**Hand-over after the visit to the welding equipment rental firm**

They want a six-axis welding robot arm for MIG/MAG work, complete with wire feeder, wire spool and torch. It goes out on hire for weeks at a time to shops without robot staff, then comes back to be checked and sent on. They and their partners will take 300 a year.

**Work.** Payload is 6 kg, with its centre of mass up to 100 mm in front of the tool's mounting face and 50 mm to one side. Reach is 1.5 m from the upright axis to that face. The arm must turn at least 150° each way. The three main axes need 150°/s and the wrist axes 300°/s. Repeatability is ±0.1 mm. They weld with 1.2 mm wire at up to 300 A.

**Fits.**
- Tool face to ISO 9409-1-40-4-M6.
- Torch with a Euro central connector.
- Spools to ISO 544, up to 300 mm across.
- Their cabinets supply 220 V three-phase drives and 24 V for brakes. Power and signal leads must unplug by hand.
- The foot must stand within a 450 mm square on their steel pallets; connectors may overhang at the rear.
- At most 200 kg without wire, lifted by crane.

**Hard use.** Customers will drive it into its end stops at full motor torque. Nothing structural may break, and whatever wears must be replaceable. A knocked torch must stop the robot, and a new torch must come back to the same place. When power fails, the arm holds its pose.

Units stand unplugged between hires. They must know their position after a year; if that takes a battery, also through its two-minute change.

**Surroundings.** Indoors, 5 to 40 °C, with grinding dust and spatter. No welding current may find its way back through the robot's bearings.

**Design reasoning**

## What the arm has to carry

The payload's centre lies 218 mm from the wrist centre if the tool face stands 118 mm in front of it. With the 50 mm side offset, axis 5 sees 6 × 9.81 × 0.224 = 13.2 N m, plus about 1.5 N m for the wrist itself.

At full stretch the payload is 1.52 m from the shoulder: 6 × 9.81 × 1.52 = 90 N m. I estimate the moving links and feeder at 50 kg, with their centre 0.63 m out, which adds 310 N m. Axis 2 must therefore hold about 400 N m continuously.

The hard case is a full-torque stop. Axis 3 at its 610 N m peak, on about 8 kg m², decelerates the payload at some 65 m/s². With gravity that is 75 m/s², or 450 N on 6 kg.

## Reach and where the feeder sits

The shoulder stands 180 mm in front of axis 1. The upper arm is 650 long, the elbow offset 145, and the forearm 640 to the wrist centre. Straightened, that gives 180 + 650 + 656 = 1,486 mm to the wrist centre and 1,604 mm to the tool face.

A feeder on the turret would spare the arm its weight, but would push soft wire through a torch cable spanning the whole arm. On the elbow, each kilogram costs axis 2 only 9.81 × 0.65 = 6.4 N m, and the torch cable is about 0.8 m long. A 15 kg spool there would cost 96 N m, so the spool stays on the turret and a 2 m conduit leads the wire up.

The upper arm is single-sided. A forked arm would need a second bearing at each joint and would enclose the elbow. Here the reducers' main bearings take the overhang, and twelve screws at each end, reached from the outer side, hold the arm.

## Gears fine enough for a weld seam

At 1.42 m from the shoulder, 0.1 mm is 0.07 mrad, about 15 seconds of arc. A planetary gearbox with 3 minutes of backlash would let the tool float by 1.2 mm. Axes 1 to 3 therefore get cycloidal reducers. Axes 4 to 6 get strain wave units, which are lighter.

| Axis | Motor | Ratio | Rated / peak, N m | Speed |
|---|---|---|---|---|
| 1 | 1.5 kW | 118 | 450 / 1,200 | 175°/s |
| 2 | 2 kW | 121 | 600 / 1,500 | 175°/s |
| 3 | 750 W | 126 | 240 / 610 | 185°/s |
| 4 | 200 W | 100 | 39 / 98 | 330°/s |
| 5 | 100 W | 75 | 16 / 39 | 360°/s |
| 6 | 100 W | 50 | 7 / 23 | 600°/s |

Axis 2 has 600 N m against 400. Axis 3 needs about 120. Axis 5 has 16 against 14.7, the slimmest margin. Axis 6 needs 6 × 9.81 × 0.05 = 3 N m. Axis 1 carries no weight; its peak torque brings an outstretched arm of about 56 kg m² to speed in 0.15 s.

Every motor has a brake. At axis 2 it holds 12 × 121 = 1,450 N m.

## Getting twelve cables to six motors

Six power and six encoder cables start at the base. Outside axis 1 they would snag on hire, so that reducer is hollow and its motor stands above it, off the axis, driving through a 25 to 91 tooth spur pair. The fixed tube through the middle has a 39 mm bore, which the cables fill to 30%.

Eight cables go on to the elbow. They loop in conduit at the shoulder and elbow and run inside the upper arm between. Four continue through axis 4 and the forearm.

Motors 5 and 6 sit in the fork and the wrist body. Placing them behind the elbow would need nested shafts in the bore that the cables use. Each weighs 0.65 kg, so at 1.3 m it costs axis 2 only 8 N m. Motor 6's leads leave through a hollow trunnion and lie in loose spirals that take up axis 5.

## Links as castings

At 300 a year, patterns suit these hollow shapes, and only seats, joint faces and holes need machining. The base is grey iron and the turret ductile iron, since both sit low. The links beyond are A356 in T6, sand cast with cores, drafted, and given about 3 mm of stock on machined faces.

The forearm tube is 96 outside and 84 inside. Even the elbow drive's full 610 N m gives only 610,000 / 35,900 = 17 MPa.

The upper arm's lower joint has twelve M10 screws on a 108 circle. At 25 kN each and friction of 0.15 they hold 2.4 kN m against the 1.5 kN m peak. Bare heads would press on the aluminium with about 240 MPa; washers bring this to 115 MPa.

Adapters, hubs and flanges are turned. Covers that follow the motors are thin castings; the feeder box and flat plates are laser-cut sheet.

## End stops for people who will hit them

Axes 2 and 3 stop on polyurethane sleeves round steel posts. The shoulder contact is only 61 mm along the arm from axis 2, so peak torque gives 1,500 / 0.061 = 25 kN. At the post's root, 25 mm below the contact, this bends the 26 mm post, bored 13, to about 390 MPa. That calls for quenched and tempered 42CrMo4, which yields at 650 MPa or more. The sleeve has 6 mm of stroke before its washer meets the arm. Whether 25 kN uses that up is to be tested, as it would bend the post harder.

Axis 1 has a lug that meets a steel block with bonded polyurethane pads. There the force is 1,200 / 0.19 = 6.3 kN. The overlap is only about 10 × 9 mm, so the pad sees some 70 MPa. I treat it as a part to be renewed.

## Keeping 300 A out of the bearings

The wire is live back to its spool, so the spool hub and conduit post are acetal. The feeder box stands on an acetal spacer, and its screws sit in capped insulating cups. Inside, a 70 mm² lead takes the current to the torch socket.

## Torch and memory

A spring-centred collision sensor with a normally closed switch carries the torch. Pins and a key locate each piece from flange to torch, to bring a new torch back to its place.

A lithium C cell feeds the encoders: 8.5 Ah / 0.6 mA = 14,000 h. With nothing else to feed them, the encoders of an unplugged unit would lose their position as soon as the cell came out. The battery board therefore carries a 1 F capacitor, glued and soldered on. At 0.6 mA, two minutes take 0.07 A s, which lowers its voltage by 0.07 V. A 100 ohm resistor in series keeps its charging current to 36 mA, which spares cell and fuse, and costs another 0.06 V. The encoders' supply thus falls by only 0.13 V.

## Building and servicing it

Reducer 1 is screwed to the turret, which is then lowered onto the base and screwed from inside the drum. Motor 1 follows, then drive 2, upper arm, elbow, forearm and wrist. Cables are drawn in from the motors, and their crimped contacts click into the base connectors. Covers, feeder, spool and torch go on last.

Motors 1 to 5 come out behind covers; motor 6 comes out forward, after the tool flange and the last reducer. Motor 4 and its belt are the awkward job: four wrist cables must first be unplugged and drawn back through the motor's plate and the belt.

## Check against the brief

- **Payload 6 kg at the given offsets:** met at standstill; axis 5 is closest, at 14.7 of 16 N m, where the wrist's estimated 1.5 N m could grow to 2.8. Its heating in motion is to be tested.
- **Reach 1.5 m:** met, 1.60 m.
- **Turn 150° each way:** met, 165°.
- **Speeds:** met, 175°/s at least on the main axes and 330°/s at least on the wrist.
- **Repeatability ±0.1 mm:** to be tested. The spur pair's 0.2 mm of backlash alone gives 0.2 / (68.25 × 32.5) × 1,604 = 0.14 mm of float at the tool, or ±0.07 mm. If the other errors need more than that leaves, the pair must be matched more closely.
- **Tool face, torch connector, spools, 1.2 mm wire:** met, with four M6 on a 40 mm circle, a Euro socket, 152 mm of room for a spool's 150 mm radius, and a 1.2 mm tip.
- **300 A:** the fittings are rated 350 A; heating is to be tested.
- **220 V and 24 V supply, leads unplugged by hand:** met, with two lever-locked connectors.
- **Foot within 450 mm:** met, 400 mm.
- **200 kg without wire, crane lift:** estimated at 169 kg, to be weighed; the crane lift is missed. The foot takes four M16 eyebolts; as the weight lies above them, the arm could tip over in the slings. Before release, a lifting frame on these threads must pass outside shoulder and spool and bring the sling points above the centre of mass; its height has to be worked out, and the lift is to be tested.
- **Stops at full torque:** missed at reducers 4 and 5, which are overloaded; the rest is to be tested. Buffers are renewed after a hit at full speed.
- **Torch knock and replacement:** the switch and locating pins are there; the return accuracy is to be tested.
- **Holding on power failure:** met by the brakes, while the belts of axes 4 and 5 are whole; axis 5 is closest, with 0.32 × 75 = 24 N m against 14.7.
- **Position memory:** met by calculation for the year, with 1.6 years on a cell. Its two-minute change costs 0.13 V; the encoders' lowest voltage is still to be had from their maker.
- **Dust, spatter, 5 to 40 °C:** liquid gasket under the covers, while the lip seals at axes 1 to 3 only keep grease in; to be tested.
- **No current through bearings:** insulated at feeder, spool and torch; to be tested.
- **300 a year:** the processes suit it.

Some limits remain. Axes 4 to 6 have no end stops, only the controller's limits. A full-torque stop of axis 3 loads axis 5 with 450 × 0.224 = 101 N m, plus 1.5 × 75 / 9.81 = 11 N m for the wrist itself. That makes 112 N m against its 39 N m peak, so the wrist may be pushed out of its pose. With the wrist bent sideways, axis 4 gets about 450 × 0.218 + 11 = 109 N m against its 98 N m peak. Before release, reducers 4 and 5 must be units that bear this as a shock, and also a full-speed hit on a buffer, whose load may be higher and is to be measured; this may take larger sizes, with a wider and heavier elbow and fork. The model still has the overloaded reducers 4 and 5, and lacks the lifting frame. The torch cable holds axis 6 to 200° each way, but the model still allows 360°. With the forearm folded far over backward, the wire conduit bends tightly and feeds stiffly; its length or axis 3's range must change until the wire runs freely. The controller, not a stop, keeps the folded arm off its own base and spool. All these controller limits must be set, locked and tried out before the first hire.

design.py (build123d, millimetres) builds the pieces and their assembly, and ends with product, the parts list, where each made piece names the folder of its shop programs. Its other words: bodies: what moves as one, the first standing still; joins: how the copies of a body hold; joints: a tree, each at 0 in the pose drawn; stops: copies that meet at the end of a range; couples: gears, screws, belts and cables; springs: their two ends; cables: drawn only; order: each copy with the way it comes from, and how far; show: about six seconds of the product at work; stands: false if it is held, hung or bolted down; mounted: what a wall, door or bench holds; yearly: how many are made in a year; spec: the ratings, loads, sizes and flows of such a product; drives: what moves each axis; tools: tool points with their payload. Part 1 of 5:

FILE: design.py
"""Six-axis MIG/MAG welding robot: 6 kg payload, 1.5 m reach, with wire feeder, spool and torch."""

import functools
import math
from typing import NamedTuple

from build123d import *


# ---------------------------------------------------------------- axes and pose
SHOULDER = (-180, 510)  # axis 2: x, z
UPPER_ARM = 650  # axis 2 to axis 3
ELBOW_OFFSET = 145  # axis 3 to axis 4
FOREARM = 640  # axis 3 to the wrist centre
FLANGE_FACE = 118  # wrist centre to the tool flange
LEAN, DIP, BEND = 47, 5, 42  # upper arm back from upright, forearm below level, wrist below the forearm

STOCK = 3  # machining stock on castings
DRAFT = math.tan(math.radians(1.2))
LEAD_IN = 0.6  # chamfer at the mouth of a seat
FIT, WIDE_FIT = 0.02, 0.1  # a pilot is so much under its bore; a turned adapter in a milled seat over 100 takes the second
SHAFT_PRESS, FLOAT = 0.01, 0.5  # a support bearing is so much tight on its shaft (k5), and free to move so far in its housing (H7)
RING_CORD, RING_GROOVE, RING_DEEP = 2, 2.7, 1.5  # O-rings are squeezed by a quarter and fill 78% of their groove
GAP = 0.45  # running gap inside bought units
PITCH = {3: 0.5, 4: 0.7, 5: 0.8, 6: 1, 8: 1.25, 10: 1.5, 12: 1.75, 14: 1, 16: 2, 20: 1.5, 32: 1.5}
CLEARANCE = {3: 3.4, 4: 4.5, 5: 5.5, 6: 6.6, 8: 9, 10: 11, 12: 13}
HEAD = {3: 5.5, 4: 7, 5: 8.5, 6: 10, 8: 13, 10: 16, 12: 18}  # ISO 4762
SOCKET = {3: 2.5, 4: 3, 5: 4, 6: 5, 8: 6, 10: 8, 12: 10}
THIN, PLATE, PANEL, THICK = 1.52, 3.04, 4.76, 6.35  # stock sheet
NOTCH, NOTCH_DEEP = 4, 3  # at an axis's zero a gauge of this width drops into a notch, or a pin hole, of both its links
WASHERS = {8: (16, 8.4, 1.6), 10: (20, 10.5, 2)}  # ISO 7089
WIDE_WASHERS = {6: (18, 6.4, 1.6)}  # ISO 7093


# ---------------------------------------------------------------- sketches and features
# A sketch lies across an axis "X", "Y" or "Z" at a level; (a, b) are the other two coordinates in their order.
# An outline is a list of corners (a, b) or (a, b, radius).
def point(axis, level, a=0, b=0):
    return {"X": (level, a, b), "Y": (a, level, b), "Z": (a, b, level)}[axis[-1]]


def sign(up):
    return -1 if up[0] == "-" else 1


def seat(up, level, a=0, b=0, turn=0):
    """A place whose z points along up, and whose x is turned from a toward b."""
    return Plane(point(up, level, a, b), x_dir=point(up, 0, *polar(1, turn)), z_dir=point(up, sign(up))).location


def polar(radius, angle, centre=(0, 0)):
    return centre[0] + radius * math.cos(math.radians(angle)), centre[1] + radius * math.sin(math.radians(angle))


def bolt_circle(diameter, count, start=0, centre=(0, 0)):
    return [polar(diameter / 2, start + 360 * k / count, centre) for k in range(count)]


def shifted(spots, centre):
    return [(centre[0] + a, centre[1] + b) for a, b in spots]


def rectangle(a0, b0, a1, b1, radius=0):
    return [(a0, b0, radius), (a1, b0, radius), (a1, b1, radius), (a0, b1, radius)]


def square(side, radius=0, centre=(0, 0)):
    return rectangle(centre[0] - side / 2, centre[1] - side / 2, centre[0] + side / 2, centre[1] + side / 2, radius)


def turned_by(corners, angle, centre=(0, 0)):
    return [(*polar(math.hypot(c[0], c[1]), angle + math.degrees(math.atan2(c[1], c[0])), centre), *c[2:]) for c in corners]


def wrapped(circles):
    """The outline of a band laid anticlockwise round circles (a, b, radius); a negative radius is a hollow curve."""
    normals = []
    for (a0, b0, r0), (a1, b1, r1) in zip(circles, circles[1:] + circles[:1]):
        normals.append(math.degrees(math.atan2(b1 - b0, a1 - a0) - math.acos((r0 - r1) / math.hypot(a1 - a0, b1 - b0))))
    corners = []
    for (a, b, r), start, end in zip(circles, normals[-1:] + normals[:-1], normals):
        sweep = (end - start) % 360 if r > 0 else -((start - end) % 360)
        count = math.ceil(abs(sweep) / 140)
        step = sweep / count
        corners += [(*polar(r / math.cos(math.radians(step / 2)), start + step * (k + 0.5), (a, b)), abs(r)) for k in range(count)]
    return corners


def turns(corners):
    """For each corner: its place, its radius, the way in, the way out and the angle that the outline turns by."""
    spots = [complex(*c[:2]) for c in corners]
    for k, c in enumerate(corners):
        into, out = spots[k] - spots[k - 1], spots[(k + 1) % len(spots)] - spots[k]
        into, out = into / abs(into), out / abs(out)
        yield spots[k], c[2] if len(c) > 2 else 0, into, out, math.atan2((out / into).imag, (out / into).real)


def inset(corners, distance):
    """The outline moved inward."""
    hand = math.copysign(1, sum(t[4] for t in turns(corners)))
    moved = []
    for spot, radius, into, out, angle in turns(corners):
        spot += hand * distance * 1j * (into + out) / (1 + math.cos(angle))
        moved.append((spot.real, spot.imag, radius and max(radius - distance * math.copysign(1, angle * hand), 1)))
    return moved


def segments(corners):
    """Lines (start, end) and arcs (start, end, middle, centre, turn) of an outline, as complex numbers."""
    bends, found = [], []
    for spot, radius, into, out, angle in turns(corners):
        leg = radius * math.tan(abs(angle) / 2)
        start, end = spot - leg * into, spot + leg * out
        centre = start + 1j * into * math.copysign(radius, angle)
        bends.append((start, end, centre + (start - centre) * complex(math.cos(angle / 2), math.sin(angle / 2)), centre, angle))
    for bend, following in zip(bends, bends[1:] + bends[:1]):
        if abs(bend[1] - bend[0]) > 1e-6:
            found.append(bend)
        if abs(following[0] - bend[1]) > 1e-6:
            found.append((bend[1], following[0]))
    return found


def face_through(corners, place):
    edges = []
    for segment in segments(corners):
        start, end, *middle = [place(p.real, p.imag) for p in segment[:3]]
        edges.append(Edge.make_three_point_arc(start, *middle, end) if middle else Edge.make_line(start, end))
    return Face(Wire(edges))


def sketch(axis, level, corners):
    return face_through(corners, lambda a, b: point(axis, level, a, b))


def prism(axis, corners, start, end, mode=Mode.ADD):
    """An outline extruded between two levels."""
    return extrude(sketch(axis, start, corners), amount=abs(end - start), dir=point(axis, math.copysign(1, end - start)), mode=mode)


def slab(axis, corners, levels, mode=Mode.ADD):
    """An outline lofted through (level, inset) pairs, which give it draft and chamfers; an inset may be another outline."""
    return loft([sketch(axis, level, step if isinstance(step, list) else inset(corners, step)) for level, step in levels], ruled=True, mode=mode)


def drafted(low, parting, high):
    """Levels for a slab that narrows both ways from the mould's parting."""
    return [(level, abs(level - parting) * DRAFT) for level in sorted({low, parting, high}) if low <= level <= high]


def revolved(axis, profile, centre=(0, 0), mode=Mode.ADD):
    """A profile of corners (radius, level) revolved about an axis through centre."""
    half = face_through(profile, lambda r, level: point(axis, level, centre[0] + r, centre[1]))
    return revolve(half, Axis(point(axis, 0, *centre), point(axis, 1)), mode=mode)


def stepped(*steps, bore=0):
    """The profile of a round piece from its steps (diameter, from, to)."""
    return [(bore / 2, steps[0][1]), *[(d / 2, level) for d, *ends in steps for level in ends], (bore / 2, steps[-1][2])]


def pilot_for(bore):
    return bore - (FIT if bore <= 100 else WIDE_FIT)


def broken(profile, size=0.5):
    """A profile with its square outside edges chamfered."""
    hand, corners = math.copysign(1, sum(t[4] for t in turns(profile))), []
    for spot, radius, into, out, angle in turns(profile):
        if spot.real > 0 and not radius and abs(angle * hand - math.pi / 2) < 0.01:
            corners += [(p.real, p.imag) for p in (spot - size * into, spot + size * out)]
        else:
            corners.append((spot.real, spot.imag, radius))
    return corners


class Holes(NamedTuple):
    """Holes drilled into a face that looks along up. kind: through, blind, reamed, tapped or tapped through. sink: a counterbore's diameter and depth.

    frame: where slanted holes lie in their piece."""

    up: str
    level: float
    at: list
    d: float
    depth: float
    kind: str = "through"
    sink: tuple = ()
    frame: Location = Location()

    @property
    def drill(self):
        return round(self.d - PITCH[self.d] + 0.01, 1) if "tapped" in self.kind else self.d

    @property
    def drilled(self):
        return self.depth + {"tapped": 3 * PITCH.get(self.d, 0), "reamed": 1.5}.get(self.kind, 0)

    def heads(self, lift=0):
        """Where the screws' heads bear."""
        level = self.level + sign(self.up) * (lift - (self.sink[1] if self.sink else 0))
        return [self.frame * seat(self.up, level, a, b) for a, b in self.at]

    def threads(self):
        end = self.level - sign(self.up) * self.depth
        return [{"male": False, "d": self.d, "pitch": PITCH[self.d], "from": point(self.up, self.level, *at), "to": point(self.up, end, *at)} for at in self.at]


class Bore(NamedTuple):
    """A round seat cut from top to floor; a fit has a lead-in."""

    up: str
    top: float
    floor: float
    d: float
    centre: tuple = (0, 0)
    fit: bool = True


class Pocket(NamedTuple):
    """An outline cleared from top to floor."""

    up: str
    top: float
    floor: float
    corners: list


def zero_notch(up, level, angle, inner, rim, centre=(0, 0)):
    """A notch across a machined rim, inward to a radius."""
    return Pocket(up, level, level - sign(up) * NOTCH_DEEP, turned_by(rectangle(inner, -NOTCH / 2, rim + 8, NOTCH / 2, NOTCH / 2), angle, centre))


def cut(*features):
    """Takes holes, bores and pockets out of the piece that is being built."""
    for f in features:
        if isinstance(f, Pocket):
            prism(f.up, f.corners, f.floor, f.top, Mode.SUBTRACT)
        elif isinstance(f, Bore):
            r, out = f.d / 2, sign(f.up)
            mouth = [(r, f.top - out * LEAD_IN), (r + LEAD_IN, f.top)] if f.fit else [(r, f.top)]
            revolved(f.up, [(0, f.floor), (r, f.floor), *mouth, (0, f.top)], f.centre, Mode.SUBTRACT)
        else:
            r, core = f.d / 2, f.drill / 2
            mouth = [(0, 0), (f.sink[0] / 2, 0), (f.sink[0] / 2, -f.sink[1]), (r, -f.sink[1])] if f.sink else [(0, 0), (r, 0)]
            run_out = [(core, -f.depth), (core, -f.drilled)] if f.kind == "tapped" else []
            tip = (0, -f.depth) if "through" in f.kind else (0, -f.drilled - core * math.tan(math.radians(31 if f.kind == "blind" else 20)))
            tool = revolved("Z", [*mouth, (r, -f.drilled if f.kind == "reamed" else -f.depth), *run_out, tip], mode=Mode.PRIVATE)
            with Locations(*[f.frame * seat(f.up, f.level, *at) for at in f.at]):
                add(tool, mode=Mode.SUBTRACT)


def faced(up, level):
    """Takes off the stock that stands beyond a machined face."""
    prism(up, square(3000), level, level + sign(up) * 40, Mode.SUBTRACT)


# ---------------------------------------------------------------- bought drives
class Servo(NamedTuple):
    """AC servo motor: flange square and thickness, pilot, bolt circle and screw, shaft, key, length with brake and encoder, plugs."""

    side: float
    flange: float
    pilot: float
    pilot_high: float
    circle: float
    screw: int
    shaft: float
    shaft_long: float
    key: float
    length: float
    plug: float


class Cycloid(NamedTuple):
    """Two-stage cycloidal reducer. Its flange seats on z = 0 with the pilot below; the output face is at z = height. drain: the angle of its grease outlet."""

    flange: float
    flange_thick: float
    circle: float
    screw: int
    body: float
    pilot_high: float
    height: float
    output: float
    output_circle: float
    output_screw: int
    input: float
    drain: float

    @property
    def drain_at(self):
        return polar(self.output / 2 - (10 if self is REDUCER_1 else 5), self.drain)


SERVO_1 = Servo(110, 12, 95, 5, 130, 8, 19, 40, 6, 168, 26)  # 1.5 kW
SERVO_2 = Servo(130, 14, 110, 5, 145, 8, 22, 55, 6, 190, 28)  # 2 kW
SERVO_3 = Servo(80, 8, 70, 3, 90, 5, 19, 35, 6, 150, 18)  # 750 W
SERVO_4 = Servo(60, 7, 50, 3, 70, 4, 11, 26, 4, 116, 12)  # 200 W
SERVO_5 = Servo(40, 6, 30, 2.5, 46, 4, 8, 24, 3, 98, 5)  # 100 W, for axes 5 and 6
REDUCER_1 = Cycloid(222, 22, 208, 8, 182, 20, 58, 160, 125, 10, 104, -90)  # hollow, size 50
REDUCER_2 = Cycloid(186, 22, 170, 8, 151, 6, 60, 132, 108, 10, 35, 56.25)  # size 60
REDUCER_3 = Cycloid(134, 18, 123, 5, 113, 6, 56, 94, 70, 8, 30, 168.75)  # size 25
DRAIN_WAY = 5


def drain_hole(reducer, frame, radius, *sizes):
    """A hole from that radius toward the grease outlet of drive 2 or 3, whose motor's face is the frame."""
    return Holes("+X", radius, [(0, reducer.flange_thick / 2 - 1)], *sizes, frame=frame * Rot(0, 0, reducer.drain))


# ---------------------------------------------------------------- base
FOOT, FOOT_CORNER, FOOT_HIGH = 400, 38, 23
BASE_PARTING, GATE_FLAT = 19, 0.6  # the side that the runner is cut from is skimmed
DRUM, DRUM_TOP, BASE_WALL = 172, 256, 8  # radius at the top, height, wall
BOX_HALF, BOX_END, BOX_TOP = 100, 288, 238
DECK = 200  # the face that reducer 1 stands on
DECK_UNDER = DECK - 18
LEDGE = 10  # seat of the bottom cover
FLOOR_OPENING = 144
WINDOW = rectangle(-74, 44, 74, 212, 12)  # behind the connector plate
ANCHOR_FAR, ANCHOR_NEAR = 174, 131
ANCHORS, EYES = ([(i * a, j * b) for i in (1, -1) for j in (1, -1)] for a, b in ((ANCHOR_FAR, ANCHOR_NEAR), (ANCHOR_NEAR, ANCHOR_FAR)))
BUFFER_AT, BUFFER, BUFFER_PAD = 199, (32, 54, 34), (7, 18)  # pads: thick, high
BUFFER_SUNK, BUFFER_BOSS = 5, 24  # the buffer is let into a boss that ties the box's roof to the drum
CABLE_TUBE, CABLE_TUBE_BORE = 45, 39

ANCHOR_HOLES = Holes("-Z", 0, ANCHORS, 18, FOOT_HIGH)
EYE_TAPS = Holes("-Z", 0, EYES, 16, FOOT_HIGH, "tapped through")  # for four M16 eyebolts; the weight lies above them, so the robot must not be lifted by these alone: the lifting frame is still to be designed
BASE_LEDGE = Bore("-Z", -STOCK, LEDGE, 328, fit=False)
BASE_UNDERSIDE = Bore("-Z", DECK_UNDER - STOCK, DECK_UNDER, 164, fit=False)
BASE_TUBE_SEAT = Bore("-Z", DECK_UNDER, DECK + 1, CABLE_TUBE + 5)
DECK_HOLES = Holes("-Z", DECK_UNDER, bolt_circle(REDUCER_1.output_circle, 12, 15), CLEARANCE[10], DECK - DECK_UNDER)
TUBE_TAPS = Holes("-Z", DECK_UNDER, bolt_circle(68, 4, 45), 5, 10, "tapped")
LEDGE_TAPS = Holes("-Z", LEDGE, bolt_circle(308, 6, 30), 5, 10, "tapped")
BASE_PAD = Bore("+Z", DECK + 4 + STOCK, DECK + 4, 184, fit=False)
BASE_PILOT = Bore("+Z", DECK + 4, DECK, REDUCER_1.output)
BUFFER_SEAT = Pocket("+Z", BOX_TOP + STOCK, BOX_TOP, rectangle(177, -38, 222, 38, 10))
BUFFER_BLOCK = rectangle(BUFFER_AT - BUFFER[0] / 2, -BUFFER[1] / 2, BUFFER_AT + BUFFER[0] / 2, BUFFER[1] / 2, 4)
BUFFER_POCKET = Pocket("+Z", BOX_TOP, BOX_TOP - BUFFER_SUNK, inset(BUFFER_BLOCK, -WIDE_FIT))
BUFFER_HOLES = Holes("+Z", BUFFER_POCKET.floor, [(BUFFER_AT, y) for y in (-14, 14)], CLEARANCE[10], BUFFER_BOSS)
BASE_NOTCH = zero_notch("+Z", DRUM_TOP, 90, DRUM - 12, DRUM)
# Spent grease leaves reducer 1 through the deck, and a hose leads it to an outlet in the drum's far side
DECK_DRAIN = Holes("-Z", DECK_UNDER, [(REDUCER_1.drain_at[0], -REDUCER_1.drain_at[1])], 8, DECK - DECK_UNDER, "tapped through")
OUTLET_TAP = Holes("+Y", DRUM + 3, [(0, 128)], 12, BASE_WALL + 2, "tapped through")
EARTH_TAP = Holes("-Z", DECK_UNDER, [(74, 0)], 4, 8, "tapped")  # on the bare, machined face
WINDOW_TAPS = Holes("+X", BOX_END, [(y, z) for y in (-83, 83) for z in (38, 128, 218)], 5, 10, "tapped")

# ---------------------------------------------------------------- the upper arm's outline, and the buffers that its flanks meet
BARREL = 106  # radius of the shoulder
ARM_HUB, WAIST, WAIST_AT, WAIST_RADIUS = 80, 68, 443, 1450
RANGE_2, RANGE_3 = (-135, 75), (-83, 170)  # from the upright arm and the level forearm; backward is positive
STOP_POST, STOP_SLEEVE, STOP_LONG, STOP_FLANGE, STOP_SPIGOT, STOP_BOSS = 26, 42, 34, 3, (20, 6), 23
STOP_WASHER = (30, 13, 6)  # DIN 7349; it keeps the sleeve on its post, and stays clear of the arm when the sleeve is squeezed


def against_flank(hub, to_waist, heading, side, along, centre=(0, 0)):
    """Where a buffer touches the arm's left (1) or right flank, so far along it from a hub, when the arm points along heading."""
    reach = math.hypot(WAIST + WAIST_RADIUS, to_waist)
    lean = math.acos((hub + WAIST_RADIUS) / reach)
    flare = max(along - reach * math.sin(lean), 0) ** 2 / (2 * WAIST_RADIUS)
    slope = math.degrees(math.atan2(to_waist, WAIST + WAIST_RADIUS) - lean)
    return turned_by([(along, side * (hub + flare + STOP_SLEEVE / 2))], heading - side * slope, centre)[0]


def stop_seats(level, spots):
    """The spigots' seats and the screws' threads for the buffer posts."""
    floor = level - STOP_SPIGOT[1] - 0.5
    return [Bore("+Y", level, floor, STOP_SPIGOT[0], at) for at in spots], Holes("+Y", floor, spots, 12, 21, "tapped through")


# ---------------------------------------------------------------- turret
RING, RING_BOTTOM, RING_TOP = DRUM + 1, DECK + REDUCER_1.height, 300
TURRET_WALL = 7
PEDESTAL_NEAR, PEDESTAL_FAR, PEDESTAL_TOP, PEDESTAL_ROUND = -110, 70, 410, 170
RIB = (-28, 2, 15)  # from, to, proud
LUG_REACH = 198  # the stop lug of axis 1
SEAM = 74  # where both barrels end, beside the upper arm
CAP_SEAT, CAP_FACE, CAP_CHAMFER = -128, -205, 26
LOBE = (-121, 406, 44)  # the drop under the shoulder, which takes the motor's plugs
DROP = wrapped([(*SHOULDER, BARREL - 3), (-207, 365, -40), LOBE])
NECK = [(-146, 292), (-146, 352, 60), (-205, 420), (-150, 470), (-60, 470), (-60, 292)]
HOOD_FRONT, HOOD_NEAR, HOOD_TOP, HOOD_CHAMFER = -67, -100, 570, 28
DRIVE_2, DRIVE_2_BACK, DRIVE_2_TURN = 2, -14, -60  # the seat of drive 2, the back of that seat, and the way its plugs point
MODULE, PINION_TEETH, WHEEL_TEETH = 1.5, 25, 91
MOTOR_1_AT, MOTOR_1_SEAT = (MODULE * (PINION_TEETH + WHEEL_TEETH) / 2, 0), 322
WHEEL_BOTTOM, WHEEL_WIDE, WHEEL_BEARING = 280, 12, (55, 72, 9)
CHAMBER_TOP, TURRET_FLOOR = 299, RING_TOP + 8
GLAND = 32  # M32 x 1.5, for the harness conduit
TURRET_GLAND = (0, 362)
FEEDING_RIB = rectangle(-20, RING_BOTTOM + 5, 20, RING_TOP, 4)  # under the ring, it feeds the seat of reducer 1 from the riser
SHOULDER_STOPS = [against_flank(BARREL, WAIST_AT, 90 - end + 3 * side, side, 61, SHOULDER) for end, side in zip(RANGE_2, (1, -1))]  # 3 degrees past the range
SHOULDER_STOP_PAD = wrapped([(*at, STOP_BOSS) for at in SHOULDER_STOPS])


def toward_wall(x, y):
    """The way from a screw of the hood to the nearest wall."""
    return math.degrees(math.atan2(y, x)) if x > 150 else math.copysign(90, y)


def reducer_screws(reducer, turn=0, centre=(0, 0), short=False):
    """Of a flange's sixteen screws twelve go into the casting; the four behind the motor's corners end in the adapter."""
    return [at for k, at in enumerate(bolt_circle(reducer.circle, 16, turn, centre)) if (k % 4 == 2) == short]


TURRET_PILOT = Bore("-Z", RING_BOTTOM, RING_BOTTOM + REDUCER_1.pilot_high + 1, REDUCER_1.body)
TURRET_BEARING_SEAT = Bore("-Z", CHAMBER_TOP, CHAMBER_TOP + 1 + WHEEL_BEARING[2] + FLOAT, WHEEL_BEARING[1])
TURRET_CHAMBER = Bore("-Z", TURRET_PILOT.floor, CHAMBER_TOP, 148, fit=False)
TURRET_SEAL_SEAT = Bore("-Z", TURRET_BEARING_SEAT.floor, TURRET_BEARING_SEAT.floor + 9.5, 62)
TURRET_TUBE_HOLE = Bore("-Z", TURRET_SEAL_SEAT.floor, MOTOR_1_SEAT + STOCK + 1, 50, fit=False)
TURRET_TAPS = Holes("-Z", RING_BOTTOM, bolt_circle(REDUCER_1.circle, 12, 15), 8, 15, "tapped")
MOTOR_1_PAD = Pocket("+Z", MOTOR_1_SEAT + STOCK, MOTOR_1_SEAT, square(SERVO_1.side + 4, 12, MOTOR_1_AT))
MOTOR_1_GROOVE = Bore("+Z", MOTOR_1_SEAT, MOTOR_1_SEAT - RING_DEEP, SERVO_1.pilot + 2 * RING_GROOVE, MOTOR_1_AT, False)
MOTOR_1_PILOT = Bore("+Z", MOTOR_1_GROOVE.floor, MOTOR_1_SEAT - SERVO_1.pilot_high - 1, SERVO_1.pilot, MOTOR_1_AT)
PINION_HOLE = Bore("+Z", MOTOR_1_PILOT.floor, WHEEL_BOTTOM - 3, 46, MOTOR_1_AT, False)
MOTOR_1_TAPS = Holes("+Z", MOTOR_1_SEAT, bolt_circle(SERVO_1.circle, 4, 45, MOTOR_1_AT), 8, 15, "tapped")
HOOD_SEAT = Pocket("+Z", PEDESTAL_TOP + 8, PEDESTAL_TOP, rectangle(-30, -140, 200, 100))
HOOD_SCREWS = [(50, -93), (112, -93), (-8, 63), (160, -30)]
HOOD_TAPS = Holes("+Z", PEDESTAL_TOP, HOOD_SCREWS, 5, 10, "tapped")
DRIVE_2_SEAT = Bore("+Y", DRIVE_2 + 22, DRIVE_2, REDUCER_2.flange, SHOULDER)
DRIVE_2_SKIRT = Bore("+Y", SEAM, DRIVE_2_SEAT.top, REDUCER_2.flange + 12, SHOULDER, False)
DRIVE_2_TAPS = Holes("+Y", DRIVE_2, reducer_screws(REDUCER_2, DRIVE_2_TURN, SHOULDER), 8, DRIVE_2 - DRIVE_2_BACK, "tapped through")
TURRET_GLAND_TAP = Holes("+Y", PEDESTAL_FAR, [TURRET_GLAND], GLAND, TURRET_WALL + 1, "tapped through")
CAP_ANGLES, CAP_BOSS = (35, 72, 178, 243), 7.5
CAP_TAPS = Holes("-Y", CAP_SEAT, [polar(BARREL - 12, angle, SHOULDER) for angle in CAP_ANGLES], 5, 10, "tapped")
DRAINS = Holes("-Z", RING_TOP - 10, [(116, -70), (153, 15)], 6.6, 18)  # they also hold the casting on the mill
TURRET_GREASE_PORTS = Holes("+Z", TURRET_FLOOR, [(-20, -58), (-26, 52)], 8, TURRET_FLOOR - CHAMBER_TOP, "tapped through", (16, 1.5))  # inlet and vent
# These hold the casting on the mill. They are plugged until they take eyebolts, or the clamp of the welding supply's bundle
HOLDING_TAPS = Holes("-Z", RING_TOP - 10, [(x, 128) for x in (-70, 70)], 8, 12, "tapped through")
RIB_TAP = Holes("+Z", PEDESTAL_TOP, [((RIB[0] + RIB[1]) / 2, PEDESTAL_NEAR - 5)], 8, 14, "tapped")  # the turret's third eyebolt
SHOULDER_STOP_FACE = Pocket("+Y", SEAM + STOCK + 1, SEAM, inset(SHOULDER_STOP_PAD, -2))
SHOULDER_STOP_SEATS, SHOULDER_STOP_TAPS = stop_seats(SEAM, SHOULDER_STOPS)
NOTCH_2, NOTCH_3 = 235, 0
TURRET_NOTCHES = zero_notch("-Z", RING_BOTTOM, 90, RING - 13, RING), zero_notch("+Y", SEAM, NOTCH_2, BARREL - 11, BARREL, SHOULDER)
DRIVE_2_AT = seat("+Y", DRIVE_2, *SHOULDER, DRIVE_2_TURN)
DRIVE_2_ACCESS = drain_hole(REDUCER_2, DRIVE_2_AT, BARREL + 2, 12, BARREL + 3 - REDUCER_2.flange / 2)
BRACKET_TAPS = Holes("-Y", PEDESTAL_NEAR, [(x, z) for x in (57, 108) for z in (371, 387)], 6, 10, "tapped through")

# ---------------------------------------------------------------- upper arm: origin on axis 2, z toward axis 3
ARM_NEAR, ARM_FAR, ARM_PARTING, ARM_WALL = SEAM + 3, 146, 111, 9
ARM = wrapped([(0, 0, BARREL), (WAIST + WAIST_RADIUS, WAIST_AT, -WAIST_RADIUS), (0, UPPER_ARM, ARM_HUB), (-WAIST - WAIST_RADIUS, WAIST_AT, -WAIST_RADIUS)])
ARM_FACE, ARM_LUG = SEAM + 1.5, 11
OUTPUT_2, OUTPUT_3, DRIVE_3 = 88, 86, 8  # output faces of reducers 2 and 3, seat of drive 3
ARM_WINDOW = rectangle(-24, 270, 24, 380, 24)
CLIP, CLIP_LINER, CLIP_BAND, CLIP_SCREW, CLIP_SEAT = 20, 1.5, 0.8, 17, 109  # the harness's clip, on a post behind the window
GREASE_PORTS = [(0, 0), (17, 0)]  # from the centre of each hub: the way to the input gear's screw, and the grease inlet

ARM_PILOTS = [Bore("-Y", ARM_FACE, OUTPUT_2, REDUCER_2.output), Bore("-Y", ARM_FACE, OUTPUT_3, REDUCER_3.output, (0, UPPER_ARM))]
ARM_RELIEFS = [Bore("-Y", ARM_FACE, OUTPUT_2 - 6, REDUCER_2.body + 6, fit=False), Bore("-Y", ARM_FACE, OUTPUT_3 - 6, REDUCER_3.body + 6, (0, UPPER_ARM), False)]
ARM_PILOTS = [pilot._replace(top=relief.floor) for pilot, relief in zip(ARM_PILOTS, ARM_RELIEFS)]
ARM_OPENINGS = [Bore("+Y", ARM_FAR, OUTPUT_2 + 14, 130), Bore("+Y", ARM_FAR, OUTPUT_3 + 12, 90, (0, UPPER_ARM))]
ARM_HOLES = [Holes("+Y", opening.floor, bolt_circle(r.output_circle, 12, 15, opening.centre), CLEARANCE[r.output_screw], opening.floor - pilot.floor)
             for r, opening, pilot in zip((REDUCER_2, REDUCER_3), ARM_OPENINGS, ARM_PILOTS)]
ARM_GREASE_PORTS = [holes._replace(at=shifted(GREASE_PORTS, opening.centre), d=8, kind="tapped through") for holes, opening in zip(ARM_HOLES, ARM_OPENINGS)]
HUB_COVER_TAPS = [Holes("+Y", ARM_FAR, bolt_circle(opening.d + 18, 6, 0, opening.centre), 5, ARM_WALL + 1, "tapped through") for opening in ARM_OPENINGS]
CLIP_TAP = Holes("+Y", CLIP_SEAT, [(CLIP_SCREW, UPPER_ARM / 2)], 5, 11, "tapped")
ARM_WINDOW_TAPS = Holes("+Y", ARM_FAR, [(x, z) for x in (-33, 33) for z in (280, 370)], 5, ARM_WALL + 1, "tapped through")
SUPPLY_TAPS = Holes("+Y", ARM_FAR, [(x, 404) for x in (-16, 16)], 6, 10, "tapped")  # for the clamp of the welding supply's bundle
ARM_NOTCHES = zero_notch("-Y", ARM_FACE, NOTCH_2, BARREL - 9, BARREL), zero_notch("-Y", ARM_FACE, NOTCH_3, ARM_HUB - 9, ARM_HUB, (0, UPPER_ARM))

# ---------------------------------------------------------------- elbow: origin on axis 3, x to the rear
ELBOW_HALF, ELBOW_CHAMFER, ELBOW_WALL = 68, 12, 6
ELBOW_FRONT, ELBOW_REAR = -113, 110
ELBOW_BARREL, ELBOW_CAP_SEAT, ELBOW_CAP_FACE = 80, -128, -170
FEEDER_PADS, FEEDER_PAD_TOP = (-45, 75), 220
ELBOW_GLAND = (-74, ELBOW_OFFSET)
ELBOW_STOPS = [against_flank(ARM_HUB, UPPER_ARM - WAIST_AT, end - 90 + 2 * side, side, along) for end, side, along in zip(RANGE_3, (-1, 1), (68, 170))]  # 2 degrees past the range
ELBOW_STOP_SEAT = ELBOW_HALF + 2
ELBOW_SECTION = [
    (i * y, ELBOW_OFFSET + i * z, r)
    for i in (1, -1)
    for y, z, r in ((0, -ELBOW_HALF, 0), (ELBOW_HALF - ELBOW_CHAMFER, 1.2 - ELBOW_HALF, 5), (ELBOW_HALF, ELBOW_CHAMFER - ELBOW_HALF, 5),
                    (ELBOW_HALF, ELBOW_HALF - ELBOW_CHAMFER, 5), (ELBOW_HALF - ELBOW_CHAMFER, ELBOW_HALF - 1.2, 5))
]
GUSSET, GUSSET_HALF = [(-104, 90), (-72, -22), (0, -30), (78, -4), (96, 90)], 54
GUSSET_NEAR = [(-84, 90), (-60, -12), (0, -30), (76, -4), (94, 90)]
GUSSET_ROOM, GUSSET_ROOM_NEAR = [(-95, 88), (-71, 0), (72.5, 0), (88.5, 88)], [(-81, 88), (-59, 0), (71, 0), (87.5, 88)]  # it follows the gusset's skin
AXIS_4 = (0, ELBOW_OFFSET)
REDUCER_4_BODY, REDUCER_4_FLANGE, REDUCER_4_CIRCLE = 90, 115, 102  # hollow strain wave unit, size 25

DRIVE_3_SEAT = Bore("+Y", DRIVE_3 + 20, DRIVE_3, REDUCER_3.flange)
DRIVE_3_SKIRT = Bore("+Y", SEAM, DRIVE_3_SEAT.top, REDUCER_3.flange + 10, fit=False)
DRIVE_3_TAPS = Holes("+Y", DRIVE_3, reducer_screws(REDUCER_3), 5, 11, "tapped")
ELBOW_GLAND_TAP = Holes("+Y", ELBOW_HALF, [ELBOW_GLAND], GLAND, ELBOW_WALL + 2, "tapped through")
ELBOW_STOP_FACES = [Bore("+Y", SEAM, ELBOW_STOP_SEAT, 2 * STOP_BOSS + 2, at, False) for at in ELBOW_STOPS]
ELBOW_STOP_SEATS, ELBOW_STOP_TAPS = stop_seats(ELBOW_STOP_SEAT, ELBOW_STOPS)
ELBOW_NOTCHES = zero_notch("+Y", SEAM, NOTCH_3, ELBOW_BARREL - 12, ELBOW_BARREL), zero_notch("-X", ELBOW_FRONT, 0, ELBOW_HALF - 8, ELBOW_HALF, AXIS_4)
DRIVE_3_IN_ELBOW = seat("+Y", DRIVE_3, turn=90)
DRIVE_3_ACCESS = drain_hole(REDUCER_3, DRIVE_3_IN_ELBOW, ELBOW_BARREL + 2, 11, ELBOW_BARREL + 3 - REDUCER_3.flange / 2)
ELBOW_CAP_TAPS = Holes("-Y", ELBOW_CAP_SEAT, bolt_circle(2 * ELBOW_BARREL - 20, 4), 5, 10, "tapped")
REDUCER_4_SEAT = Bore("-X", ELBOW_FRONT, ELBOW_FRONT + 17, REDUCER_4_BODY, AXIS_4)
REDUCER_4_TAPS = Holes("-X", ELBOW_FRONT, bolt_circle(REDUCER_4_CIRCLE, 12, 0, AXIS_4), 4, 9, "tapped")
REAR_TAPS = Holes("+X", ELBOW_REAR, bolt_circle(116, 4, 0, AXIS_4), 5, 10.5, "tapped")
FEEDER_TAPS = Holes("+Z", FEEDER_PAD_TOP, [(x, y) for x in FEEDER_PADS for y in (-36, 36)], 6, 14, "tapped through")

# ---------------------------------------------------------------- forearm tube: origin where axis 4 passes axis 3
TUBE, TUBE_BORE = 96, 84
TUBE_REAR, TUBE_REAR_FLANGE, TUBE_FRONT_FLANGE = -138, (136, 11), (120, 10)  # diameter, thickness
TUBE_SOCKET, TUBE_SPIGOT = 88, 92

# ---------------------------------------------------------------- fork and wrist: origin at the wrist centre, x toward the elbow
FORK_END, CHEEK_IN, CHEEK_OUT, CROTCH, CHEEK_RADIUS = 217, 42, 58, 92, 56
TUBE_FRONT = FORK_END - FOREARM
COVER_END, COVER_RIM, COVER_TOP = 203, 65, 78
BELT_PITCH, PULLEYS_5, BELT_5_TEETH, PULLEYS_4, BELT_4_TEETH = 3, (30, 20), 110, (48, 24), 63  # reducer's, motor's


def belt_span(teeth, pulleys):
    """The distance of two pulleys in a belt of so many teeth."""
    big, small = (n * BELT_PITCH / (2 * math.pi) for n in pulleys)
    span = teeth * BELT_PITCH / 2
    for _ in range(40):
        slant = math.asin((big - small) / span)
        span = (teeth * BELT_PITCH - big * (math.pi + 2 * slant) - small * (math.pi - 2 * slant)) / (2 * math.cos(slant))
    return span


def keyhole(radius, half, end, corner, taper=0):
    """A round end at the origin with a straight tail."""
    blend = 20
    x = math.sqrt((radius + blend) ** 2 - (half + blend) ** 2) + 0.5
    return wrapped([(0, 0, radius), (x, -half - blend, -blend), (end - corner, corner + taper - half, corner), (end - corner, half - taper - corner, corner),
                    (x, half + blend, -blend)])


MOTOR_5_AT, MOTOR_5_FACE = belt_span(BELT_5_TEETH, PULLEYS_5), 49
CHEEK = keyhole(CHEEK_RADIUS, 48, FORK_END + 20, 3, 2.3)
FORK_COVER = keyhole(CHEEK_RADIUS, 48, COVER_END, 4, 2)
FORK_COVER_BOSS = keyhole(44, 31, 158, 15)
REDUCER_5_BODY, REDUCER_5_FLANGE, REDUCER_5_CIRCLE, REDUCER_5_OUTPUT, REDUCER_5_SEAT = 70, 90, 81, 54, 48  # flat strain wave unit, size 20

CHEEK_RECESSES = [Bore(up, sign(up) * CHEEK_OUT, sign(up) * REDUCER_5_SEAT, REDUCER_5_FLANGE + 1, fit=False) for up in ("-Y", "+Y")]
CHEEK_SEATS = [Bore(up, sign(up) * REDUCER_5_SEAT, sign(up) * (CHEEK_IN - 0.5), REDUCER_5_BODY) for up in ("-Y", "+Y")]
CHEEK_TAPS = [Holes(up, sign(up) * REDUCER_5_SEAT, bolt_circle(REDUCER_5_CIRCLE, 8, 22.5), 3, REDUCER_5_SEAT - CHEEK_IN, "tapped through") for up in ("-Y", "+Y")]
FORK_COVER_SCREWS = [(-50, 0), (95, 41), (95, -41), (196, 39), (196, -39)]
FORK_COVER_TAPS = [Holes(up, sign(up) * CHEEK_OUT, FORK_COVER_SCREWS, 4, 8, "tapped") for up in ("-Y", "+Y")]
MOTOR_5_RECESS = Pocket("-Y", -CHEEK_OUT, -MOTOR_5_FACE, rectangle(101, -37, 160, 37, 7))
MOTOR_5_TAPS = Holes("-Y", -MOTOR_5_FACE, [(MOTOR_5_AT + x, z) for x in (-13, 13) for z in (-30, 30)], 4, 8, "tapped through")
FORK_SOCKET = Bore("+X", FORK_END, FORK_END - 6, TUBE_SPIGOT)
FORK_TAPS = Holes("+X", FORK_END, bolt_circle(107, 12, 15), 4, 9, "tapped")
WRIST_PLUGS, WRIST_PLUG, WRIST_PLUG_EARS = [(80, 9), (80, -9)], (40, 12, 9), [(-10, 10.5), (10, 10.5)]  # motor 6's power and encoder plugs on the far cheek
WRIST_PLUG_TAPS = Holes("+Y", CHEEK_OUT, [(x + a, z + math.copysign(b, z)) for x, z in WRIST_PLUGS for a, b in WRIST_PLUG_EARS], 3, 7, "tapped")
FORK_ZERO_HOLE = Holes("+Y", CHEEK_OUT, [(50.5, 0)], NOTCH, CHEEK_OUT - CHEEK_IN, "reamed")

WRIST_FRONT, WRIST_REAR, WRIST_HIGH, WRIST_HALF = -72, 64, 43, 38
WRIST_BARREL, WRIST_SIDE, OUTPUT_5 = 55, CHEEK_IN - 2.5, 33  # the cheeks' inner faces stay as cast
WRIST_BEARING = (25, 47, 12)  # 6005 2RS, sealed and greased for life
WRIST_PILOT = Bore("-Y", -WRIST_SIDE, -OUTPUT_5, REDUCER_5_OUTPUT)
WRIST_BEARING_SEAT = Bore("+Y", WRIST_SIDE, WRIST_SIDE - WRIST_BEARING[2] - 3, WRIST_BEARING[1])  # right through the wall
WRIST_WEB = Bore("+Y", WRIST_BEARING_SEAT.floor, 7 - OUTPUT_5, 44, fit=False)
WRIST_HOLES = Holes("-Y", -OUTPUT_5, bolt_circle(35, 8, 22.5), CLEARANCE[4], OUTPUT_5 + WRIST_WEB.floor)
WRIST_SOCKET = Bore("-X", WRIST_FRONT, WRIST_FRONT + 14, 58)
WRIST_TAPS = Holes("-X", WRIST_FRONT, bolt_circle(68, 8, 22.5), 4, 10.5, "tapped")
WRIST_ZERO_HOLE = FORK_ZERO_HOLE._replace(level=WRIST_SIDE, depth=6)


# ---------------------------------------------------------------- the links: each is a casting, less its core, less what is machined
@functools.cache
def base_casting():
    with BuildPart() as body:
        slab("Z", square(FOOT, FOOT_CORNER), [(4, 0.4), (BASE_PARTING, 0), (FOOT_HIGH - 2, 1.6)])
        for turn in (0, 90, 180, 270):  # a pad under and on each corner
            for inner, levels in ((62, [(-STOCK, 1), (6, 0.7)]), (96, [(BASE_PARTING, 1.9), (FOOT_HIGH, 3.4)])):
                pad = [(inner, inner, 8), (FOOT / 2, inner, 8), (FOOT / 2, FOOT / 2, FOOT_CORNER), (inner, FOOT / 2, 8)]
                slab("Z", turned_by(pad, turn), levels)
        for at in ANCHORS + EYES:
            revolved("Z", [(0, FOOT_HIGH - 1.5), (18, FOOT_HIGH - 1.5), (20, FOOT_HIGH + 0.5), (0, FOOT_HIGH + 0.5)], at, Mode.SUBTRACT)
        top = DRUM_TOP + STOCK
        revolved("Z", [(0, BASE_PARTING), (DRUM + 15, BASE_PARTING), (DRUM + 14, FOOT_HIGH - 1), (DRUM + 4.6, FOOT_HIGH - 0.5, 8), (DRUM, top), (0, top)])
        slab("Z", rectangle(120, -BOX_HALF, BOX_END + 12, BOX_HALF, 4), [(BASE_PARTING, 0), (BOX_TOP - 3, 3.9), (BOX_TOP, 5.5)])
        faced("+X", BOX_END)  # the core forms this face
        slab("Z", inset(BUFFER_SEAT.corners, 3), [(BOX_TOP - 1, 0), (BOX_TOP + 2, 1)])
        inner = DRUM - BASE_WALL
        revolved("Z", [(0, BASE_PAD.top), (88, BASE_PAD.top), (94, DECK + 5), (inner - 2.2, DECK - 2, 5), (inner, top + 1), (0, top + 1)], mode=Mode.SUBTRACT)
    return body.part


@functools.cache
def base_core():
    inner, roof = DRUM - BASE_WALL, DECK - 16
    with BuildPart() as core:
        slab("Z", rectangle(120, BASE_WALL - BOX_HALF, BOX_END - 16, BOX_HALF - BASE_WALL, 6), [(BASE_PARTING + BASE_WALL, 0), (BOX_TOP - BASE_WALL, 4.2)])
        slab("Z", rectangle(150, -40, 228, 40, 12), [(BUFFER_POCKET.floor - BUFFER_BOSS, 0), (BOX_TOP, -22)], Mode.SUBTRACT)
        revolved("Z", stepped((2 * DRUM + 3, roof - 22, DRUM_TOP)), mode=Mode.SUBTRACT)
        revolved("Z", [(0, -30), (FLOOR_OPENING - 2, -30), (FLOOR_OPENING, BASE_PARTING), (FLOOR_OPENING, 27), (inner + 4.6, 30, 5), (inner + 1.5, roof, 5),
                       (82, roof, 3), (78, BASE_UNDERSIDE.top), (0, BASE_UNDERSIDE.top)])
        prism("X", WINDOW, BOX_END - 20, BOX_END + 12)
    return core.part


def make_base():
    with BuildPart() as base:
        add(base_casting())
        add(base_core(), mode=Mode.SUBTRACT)
        faced("-Z", 0)
        faced("+Z", DRUM_TOP)
        faced("-X", GATE_FLAT - FOOT / 2)
        cut(BASE_LEDGE, BASE_UNDERSIDE, BASE_TUBE_SEAT, BASE_PAD, BASE_PILOT, BUFFER_SEAT, BUFFER_POCKET, BASE_NOTCH)
        cut(ANCHOR_HOLES, EYE_TAPS, DECK_HOLES, DECK_DRAIN, OUTLET_TAP, TUBE_TAPS, LEDGE_TAPS, BUFFER_HOLES, EARTH_TAP, WINDOW_TAPS)
    return base.part


def cap_bosses(taps):
    """Takes a boss for each screw of a motor cap out of the core that is being built; between them the wall keeps its thickness"""
    face, end = taps.level - STOCK, taps.level + taps.drilled + 5
    for at in taps.at:
        revolved("Y", [(0, face), (CAP_BOSS, face), (CAP_BOSS, end - 4), (CAP_BOSS - 4, end), (0, end)], at, Mode.SUBTRACT)

@functools.cache
def turret_casting():
    with BuildPart() as body:
        slab("Y", rectangle(-76, 290, 190, PEDESTAL_TOP - 1), drafted(PEDESTAL_NEAR, 0, PEDESTAL_FAR))
        slab("Y", rectangle(-26, 380, 190, PEDESTAL_TOP + 5), drafted(PEDESTAL_NEAR, 0, PEDESTAL_FAR))
        revolved("Z", stepped((2 * PEDESTAL_ROUND, 280, 430)), mode=Mode.INTERSECT)
        revolved("Z", [(0, RING_BOTTOM - 7), (RING, RING_BOTTOM - STOCK), (RING - 0.6, RING_TOP, 8), (0, RING_TOP + 4)])
        slab("Y", rectangle(RIB[0], 294, RIB[1], PEDESTAL_TOP + STOCK, 2), [(PEDESTAL_NEAR - RIB[2], 3), (PEDESTAL_NEAR - RIB[2] + 4, 0.6), (PEDESTAL_NEAR + 2, 0)])
        slab("Y", SHOULDER_STOP_PAD, [(0, -1.1), (SEAM + STOCK, 0.5)])
        prism("Y", rectangle(HOOD_FRONT - 1.2, PEDESTAL_TOP - 1.2, -40, 440), 29, SEAM + STOCK, Mode.SUBTRACT)  # clear of the hood
        slab("Y", NECK, [(-74, 6), (-68, 1.5), (0, 0), (50, 1.1), (56, 6)])
        step = rectangle(-140, 398, HOOD_FRONT - 1, HOOD_TOP + 1)  # the hood butts against this
        lowered = rectangle(-138, 400, HOOD_FRONT - 3.2, HOOD_TOP - HOOD_CHAMFER)
        slab("Y", step, [(HOOD_NEAR, lowered), (HOOD_NEAR + HOOD_CHAMFER, 1.5), (0, 0), (PEDESTAL_FAR - HOOD_CHAMFER, 0.9), (PEDESTAL_FAR, lowered)])
        slab("Y", DROP, [(CAP_SEAT - STOCK, 0.6), (0, -4)])
        revolved("Y", [(0, 0), (BARREL + 1, 0), (BARREL - 0.5, SEAM + STOCK), (0, SEAM + STOCK)], SHOULDER)
        slab("Y", rectangle(-LUG_REACH, RING_BOTTOM + 2, -165, RING_BOTTOM + 19, 3), [(-16, 1.5), (0, 0), (16, 1.5)])  # stop lug
    return body.part


@functools.cache
def turret_core():
    near, far, floor = PEDESTAL_NEAR + TURRET_WALL, PEDESTAL_FAR - TURRET_WALL, TURRET_FLOOR
    with BuildPart() as core:
        prism("Z", rectangle(-61, near, 190, far, 6), floor, PEDESTAL_TOP + 30)
        revolved("Z", stepped((2 * (PEDESTAL_ROUND - TURRET_WALL), 280, 460)), mode=Mode.INTERSECT)
        for at in HOOD_SCREWS:  # lugs for the hood's screws
            prism("Z", turned_by(rectangle(-7.5, -7.5, 20, 7.5, 7.5), toward_wall(*at), at), PEDESTAL_TOP - 17, 460, Mode.SUBTRACT)
        prism("Y", rectangle(47, 361, 118, 397, 8), near - 1, PEDESTAL_NEAR + BRACKET_TAPS.depth, Mode.SUBTRACT)  # pad behind the spool bracket
        slab("Y", inset(NECK, TURRET_WALL + 1), [(-66, 4), (-62, 0), (44, 0), (48, 4)])
        prism("Y", rectangle(-80, 320, -50, 392, 8), -66, 48)
        for at in SHOULDER_STOPS:  # bosses behind the buffers
            revolved("Y", [(0, SHOULDER_STOP_TAPS.level - SHOULDER_STOP_TAPS.depth), (14, SHOULDER_STOP_TAPS.level - SHOULDER_STOP_TAPS.depth), (20, SEAM), (0, SEAM)], at,
                     Mode.SUBTRACT)
        prism("Z", rectangle(-150, -80, -40, 60), 280, floor, Mode.SUBTRACT)
        revolved("Y", stepped((2 * BARREL + 3, DRIVE_2_BACK, 60)), SHOULDER, Mode.SUBTRACT)
        slab("Z", square(SERVO_1.side + 2, 11, MOTOR_1_AT), [(floor - 1, -0.5), (MOTOR_1_PAD.top, 0.5)], Mode.SUBTRACT)
        revolved("Z", [(0, floor - 1), (45, floor - 1), (42, MOTOR_1_PAD.top - 2), (0, MOTOR_1_PAD.top - 2)], mode=Mode.SUBTRACT)
        revolved("Z", stepped((PINION_HOLE.d - 2 * STOCK, PINION_HOLE.floor + 2, MOTOR_1_PILOT.floor + STOCK),
                              (MOTOR_1_PILOT.d - 2 * STOCK, MOTOR_1_PILOT.floor + STOCK, MOTOR_1_PAD.top + 2)), MOTOR_1_AT)
        slab("Y", DROP, [(CAP_SEAT - 32, TURRET_WALL + 1), (CAP_SEAT, TURRET_WALL + 1), (DRIVE_2_BACK - 4, TURRET_WALL - 3), (DRIVE_2_BACK, TURRET_WALL + 1)])
        cap_bosses(CAP_TAPS)
        prism("Y", turned_by(square(SERVO_2.side + 8, 22), DRIVE_2_TURN, SHOULDER), DRIVE_2_BACK - 2, DRIVE_2 + 8)
        seat_r, skirt_r = DRIVE_2_SEAT.d / 2 - STOCK, DRIVE_2_SKIRT.d / 2 - STOCK
        revolved("Y", stepped((2 * seat_r, DRIVE_2 + STOCK, DRIVE_2_SEAT.top + STOCK), (2 * skirt_r, DRIVE_2_SEAT.top + STOCK, SEAM + 30)), SHOULDER)
        revolved("Z", [(0, 226), (RING - 9, 230), (RING - 9, RING_TOP - 10, 5), (115, RING_TOP - 10, 5), (113, RING_BOTTOM - STOCK),
                       (TURRET_PILOT.d / 2 - STOCK, RING_BOTTOM - STOCK),
                       (TURRET_PILOT.d / 2 - STOCK, TURRET_PILOT.floor - STOCK), (TURRET_CHAMBER.d / 2 - STOCK, TURRET_PILOT.floor - STOCK),
                       (TURRET_CHAMBER.d / 2 - STOCK, CHAMBER_TOP - STOCK), (22, CHAMBER_TOP - STOCK), (22, 340), (0, 340)])
        prism("Y", FEEDING_RIB, 106, RING, Mode.SUBTRACT)
    return core.part


SEAM_FACE = Bore("+Y", SEAM + STOCK + 1, SEAM, 2 * BARREL + 6, SHOULDER, False)
CAP_FACE_CUT = Pocket("-Y", CAP_SEAT - STOCK - 1, CAP_SEAT, inset(DROP, -2))


def make_turret():
    with BuildPart() as turret:
        add(turret_casting())
        add(turret_core(), mode=Mode.SUBTRACT)
        faced("-Z", RING_BOTTOM)
        cut(SEAM_FACE, CAP_FACE_CUT, HOOD_SEAT, MOTOR_1_PAD, DRIVE_2_SKIRT, DRIVE_2_SEAT)
        cut(TURRET_PILOT, TURRET_CHAMBER, TURRET_BEARING_SEAT, TURRET_SEAL_SEAT, TURRET_TUBE_HOLE, MOTOR_1_GROOVE, MOTOR_1_PILOT, PINION_HOLE)
        cut(TURRET_TAPS, MOTOR_1_TAPS, HOOD_TAPS, DRIVE_2_TAPS, TURRET_GLAND_TAP, CAP_TAPS, BRACKET_TAPS, DRAINS, HOLDING_TAPS, TURRET_GREASE_PORTS)
        cut(SHOULDER_STOP_FACE, *SHOULDER_STOP_SEATS, SHOULDER_STOP_TAPS, RIB_TAP, DRIVE_2_ACCESS, *TURRET_NOTCHES)
    return turret.part


ARM_LEVELS = [(ARM_NEAR, 13), (ARM_NEAR + 17, 0.4), (ARM_PARTING, 0), (ARM_FAR - 18, 0.4), (ARM_FAR - 1, 13)]


@functools.cache
def upper_arm_casting():
    with BuildPart() as body:
        slab("Y", ARM, ARM_LEVELS)
        for radius, opening in zip((BARREL, ARM_HUB), ARM_OPENINGS):
            revolved("Y", [(0, ARM_FACE - STOCK), (radius - 1.2, ARM_FACE - STOCK), (radius - 0.7, ARM_NEAR + 20), (0, ARM_NEAR + 20)], opening.centre)
            revolved("Y", [(0, ARM_FAR - 4), (opening.d / 2 + 18, ARM_FAR - 4), (opening.d / 2 + 17, ARM_FAR + STOCK), (0, ARM_FAR + STOCK)], opening.centre)
        slab("Y", rectangle(-42, 260, 42, 416, 12), [(ARM_FAR - 4, 0), (ARM_FAR + STOCK, 1)])
        for x, z in ((-BARREL, 0), (-ARM_HUB, UPPER_ARM)):  # a lug on each hub
            slab("Y", rectangle(x - ARM_LUG - 1, z - 18, x + 16, z + 18, 3), [(ARM_NEAR + 1, 1), (ARM_PARTING, 0)])
    return body.part


@functools.cache
def upper_arm_core():
    with BuildPart() as core:
        slab("Y", ARM, [(ARM_NEAR + ARM_WALL, 16), (ARM_NEAR + 19, ARM_WALL + 0.4), (ARM_FAR - 20, ARM_WALL + 0.4), (ARM_FAR - 1 - ARM_WALL, 16)])
        for opening in ARM_OPENINGS:
            r, floor = opening.d / 2, opening.floor + STOCK
            revolved("Y", [(0, ARM_FACE), (r + 34, ARM_FACE), (r + 30, floor - 12), (r + 3, floor - 2), (r - 1, floor), (0, floor)], opening.centre, Mode.SUBTRACT)
        for at in SUPPLY_TAPS.at:
            revolved("Y", [(0, ARM_FAR - 17), (7, ARM_FAR - 17), (9, ARM_FAR), (0, ARM_FAR)], at, Mode.SUBTRACT)
        revolved("Y", [(0, ARM_NEAR), (10, ARM_NEAR), (8, CLIP_SEAT), (0, CLIP_SEAT)], CLIP_TAP.at[0], Mode.SUBTRACT)
        for opening in ARM_OPENINGS:
            revolved("Y", stepped((opening.d - 2 * STOCK - 1, ARM_FAR - 16, ARM_FAR + 30)), opening.centre)
        prism("Y", ARM_WINDOW, ARM_FAR - 16, ARM_FAR + 30)
    return core.part


def make_upper_arm():
    with BuildPart() as arm:
        add(upper_arm_casting())
        add(upper_arm_core(), mode=Mode.SUBTRACT)
        faced("-Y", ARM_FACE)
        faced("+Y", ARM_FAR)
        faced("-X", 0.2 - BARREL - ARM_LUG)
        cut(*ARM_RELIEFS, *ARM_PILOTS, *ARM_OPENINGS, *ARM_HOLES, *ARM_GREASE_PORTS, *HUB_COVER_TAPS, ARM_WINDOW_TAPS, SUPPLY_TAPS, CLIP_TAP, *ARM_NOTCHES)
    return arm.part


@functools.cache
def elbow_casting():
    with BuildPart() as body:
        slab("X", ELBOW_SECTION, [(ELBOW_FRONT + 3, 11), (ELBOW_FRONT + 7, 6), (ELBOW_FRONT + 13, 2.2), (ELBOW_FRONT + 24, 0), (ELBOW_REAR + 1, 0)])
        slab("Y", rectangle(ELBOW_REAR - 6, ELBOW_OFFSET - 65.5, ELBOW_REAR + 4, ELBOW_OFFSET + 65.5), [(-55, 1.2), (0, 0), (55, 1.2)])
        revolved("X", stepped((2 * ELBOW_HALF - 2.4, ELBOW_FRONT - 8, ELBOW_FRONT + 22)), AXIS_4)
        slab("Y", rectangle(ELBOW_FRONT - 30, 60, ELBOW_FRONT - STOCK - 0.8, 230), [(-70, -70 * DRAFT), (0, 0), (70, -70 * DRAFT)], Mode.SUBTRACT)
        for x in FEEDER_PADS:
            slab("Y", rectangle(x - 16, 205, x + 16, FEEDER_PAD_TOP + STOCK), drafted(-48, 0, 48))
        for at, root in zip(ELBOW_STOPS, (0, 40)):  # the lower boss stands out of the gusset, and runs on to the parting
            revolved("Y", [(0, root), (STOP_BOSS + 1.1, root), (STOP_BOSS - 0.4, ELBOW_STOP_SEAT + STOCK), (0, ELBOW_STOP_SEAT + STOCK)], at)
        slab("Y", GUSSET, [(-GUSSET_HALF, GUSSET_NEAR), (-28, 0.6), (0, 0), (GUSSET_HALF, 1.2)])
        revolved("Y", [(0, ELBOW_CAP_SEAT - STOCK), (ELBOW_BARREL - 1.4, ELBOW_CAP_SEAT - STOCK), (ELBOW_BARREL + 1.3, 0), (ELBOW_BARREL - 0.3, SEAM + STOCK),
                       (0, SEAM + STOCK)])
        slab("Y", rectangle(-ELBOW_BARREL - 13, -18, 4 - ELBOW_BARREL, 18, 3), [(0, -0.8), (SEAM - 2, 0.8)])  # lug
    return body.part


@functools.cache
def elbow_core():
    with BuildPart() as core:
        slab("X", ELBOW_SECTION, [(ELBOW_FRONT + 15, ELBOW_WALL + 4), (ELBOW_FRONT + 23, ELBOW_WALL), (ELBOW_REAR - 20, ELBOW_WALL), (ELBOW_REAR - 14, ELBOW_WALL + 4)])
        relief = ELBOW_HALF - ELBOW_WALL  # the corner that motor 4 is drawn toward to tension its belt
        prism("X", shifted([(-40, 40), (-relief, 40), (-relief, 55), (-55, relief - 1), (-40, relief - 1)], AXIS_4), -64, -10)
        prism("X", square(100, 12, AXIS_4), ELBOW_REAR - 16, ELBOW_REAR + 32)
        revolved("X", stepped((REDUCER_4_BODY - 2 * STOCK, ELBOW_FRONT - 32, ELBOW_FRONT + 17)), AXIS_4)
        slab("Y", None, [(ELBOW_WALL - GUSSET_HALF, GUSSET_ROOM_NEAR), (-28, GUSSET_ROOM), (-10, GUSSET_ROOM)])
        for corner in ([(-95, 88), (-81, 37, 4), (-22, 88)], [(88, 88), (79, 42, 4), (22, 88)]):  # the gusset is hollow beside the barrel
            prism("Y", corner, -20, 46)
        boss = ELBOW_STOP_TAPS.level - ELBOW_STOP_TAPS.depth
        for at in ELBOW_STOPS:  # bosses behind the buffers
            revolved("Y", [(0, boss), (13, boss), (20, ELBOW_HALF), (0, ELBOW_HALF)], at, Mode.SUBTRACT)
        prism("Z", rectangle(-70, ELBOW_WALL - GUSSET_HALF, 84, -10, 6), 60, 100)
        inner = ELBOW_BARREL - ELBOW_WALL
        revolved("Y", [(0, ELBOW_CAP_SEAT - 32), (inner - 2, ELBOW_CAP_SEAT - 32), (inner - 2, ELBOW_CAP_SEAT), (inner + 1, -8, 4), (55, -8), (55, DRIVE_3 + STOCK),
                       (DRIVE_3_SEAT.d / 2 - STOCK, DRIVE_3 + STOCK), (DRIVE_3_SEAT.d / 2 - STOCK, DRIVE_3_SEAT.top + STOCK),
                       (DRIVE_3_SKIRT.d / 2 - STOCK, DRIVE_3_SEAT.top + STOCK), (DRIVE_3_SKIRT.d / 2 - STOCK, SEAM + 30), (0, SEAM + 30)])
        cap_bosses(ELBOW_CAP_TAPS)
    return core.part


def make_elbow_housing():
    with BuildPart() as elbow:
        add(elbow_casting())
        add(elbow_core(), mode=Mode.SUBTRACT)
        for up, level in (("+Y", SEAM), ("-Y", ELBOW_CAP_SEAT), ("-X", ELBOW_FRONT), ("+X", ELBOW_REAR), ("+Z", FEEDER_PAD_TOP)):
            faced(up, level)
        cut(DRIVE_3_SKIRT, DRIVE_3_SEAT, REDUCER_4_SEAT, DRIVE_3_TAPS, ELBOW_GLAND_TAP, ELBOW_CAP_TAPS, REDUCER_4_TAPS, REAR_TAPS, FEEDER_TAPS)
        cut(*ELBOW_STOP_FACES, *ELBOW_STOP_SEATS, ELBOW_STOP_TAPS, DRIVE_3_ACCESS, *ELBOW_NOTCHES)
    return elbow.part


TUBE_REAR_HOLES = Holes("-X", TUBE_REAR - TUBE_REAR_FLANGE[1], bolt_circle(114, 12, 0), CLEARANCE[5], TUBE_REAR_FLANGE[1])
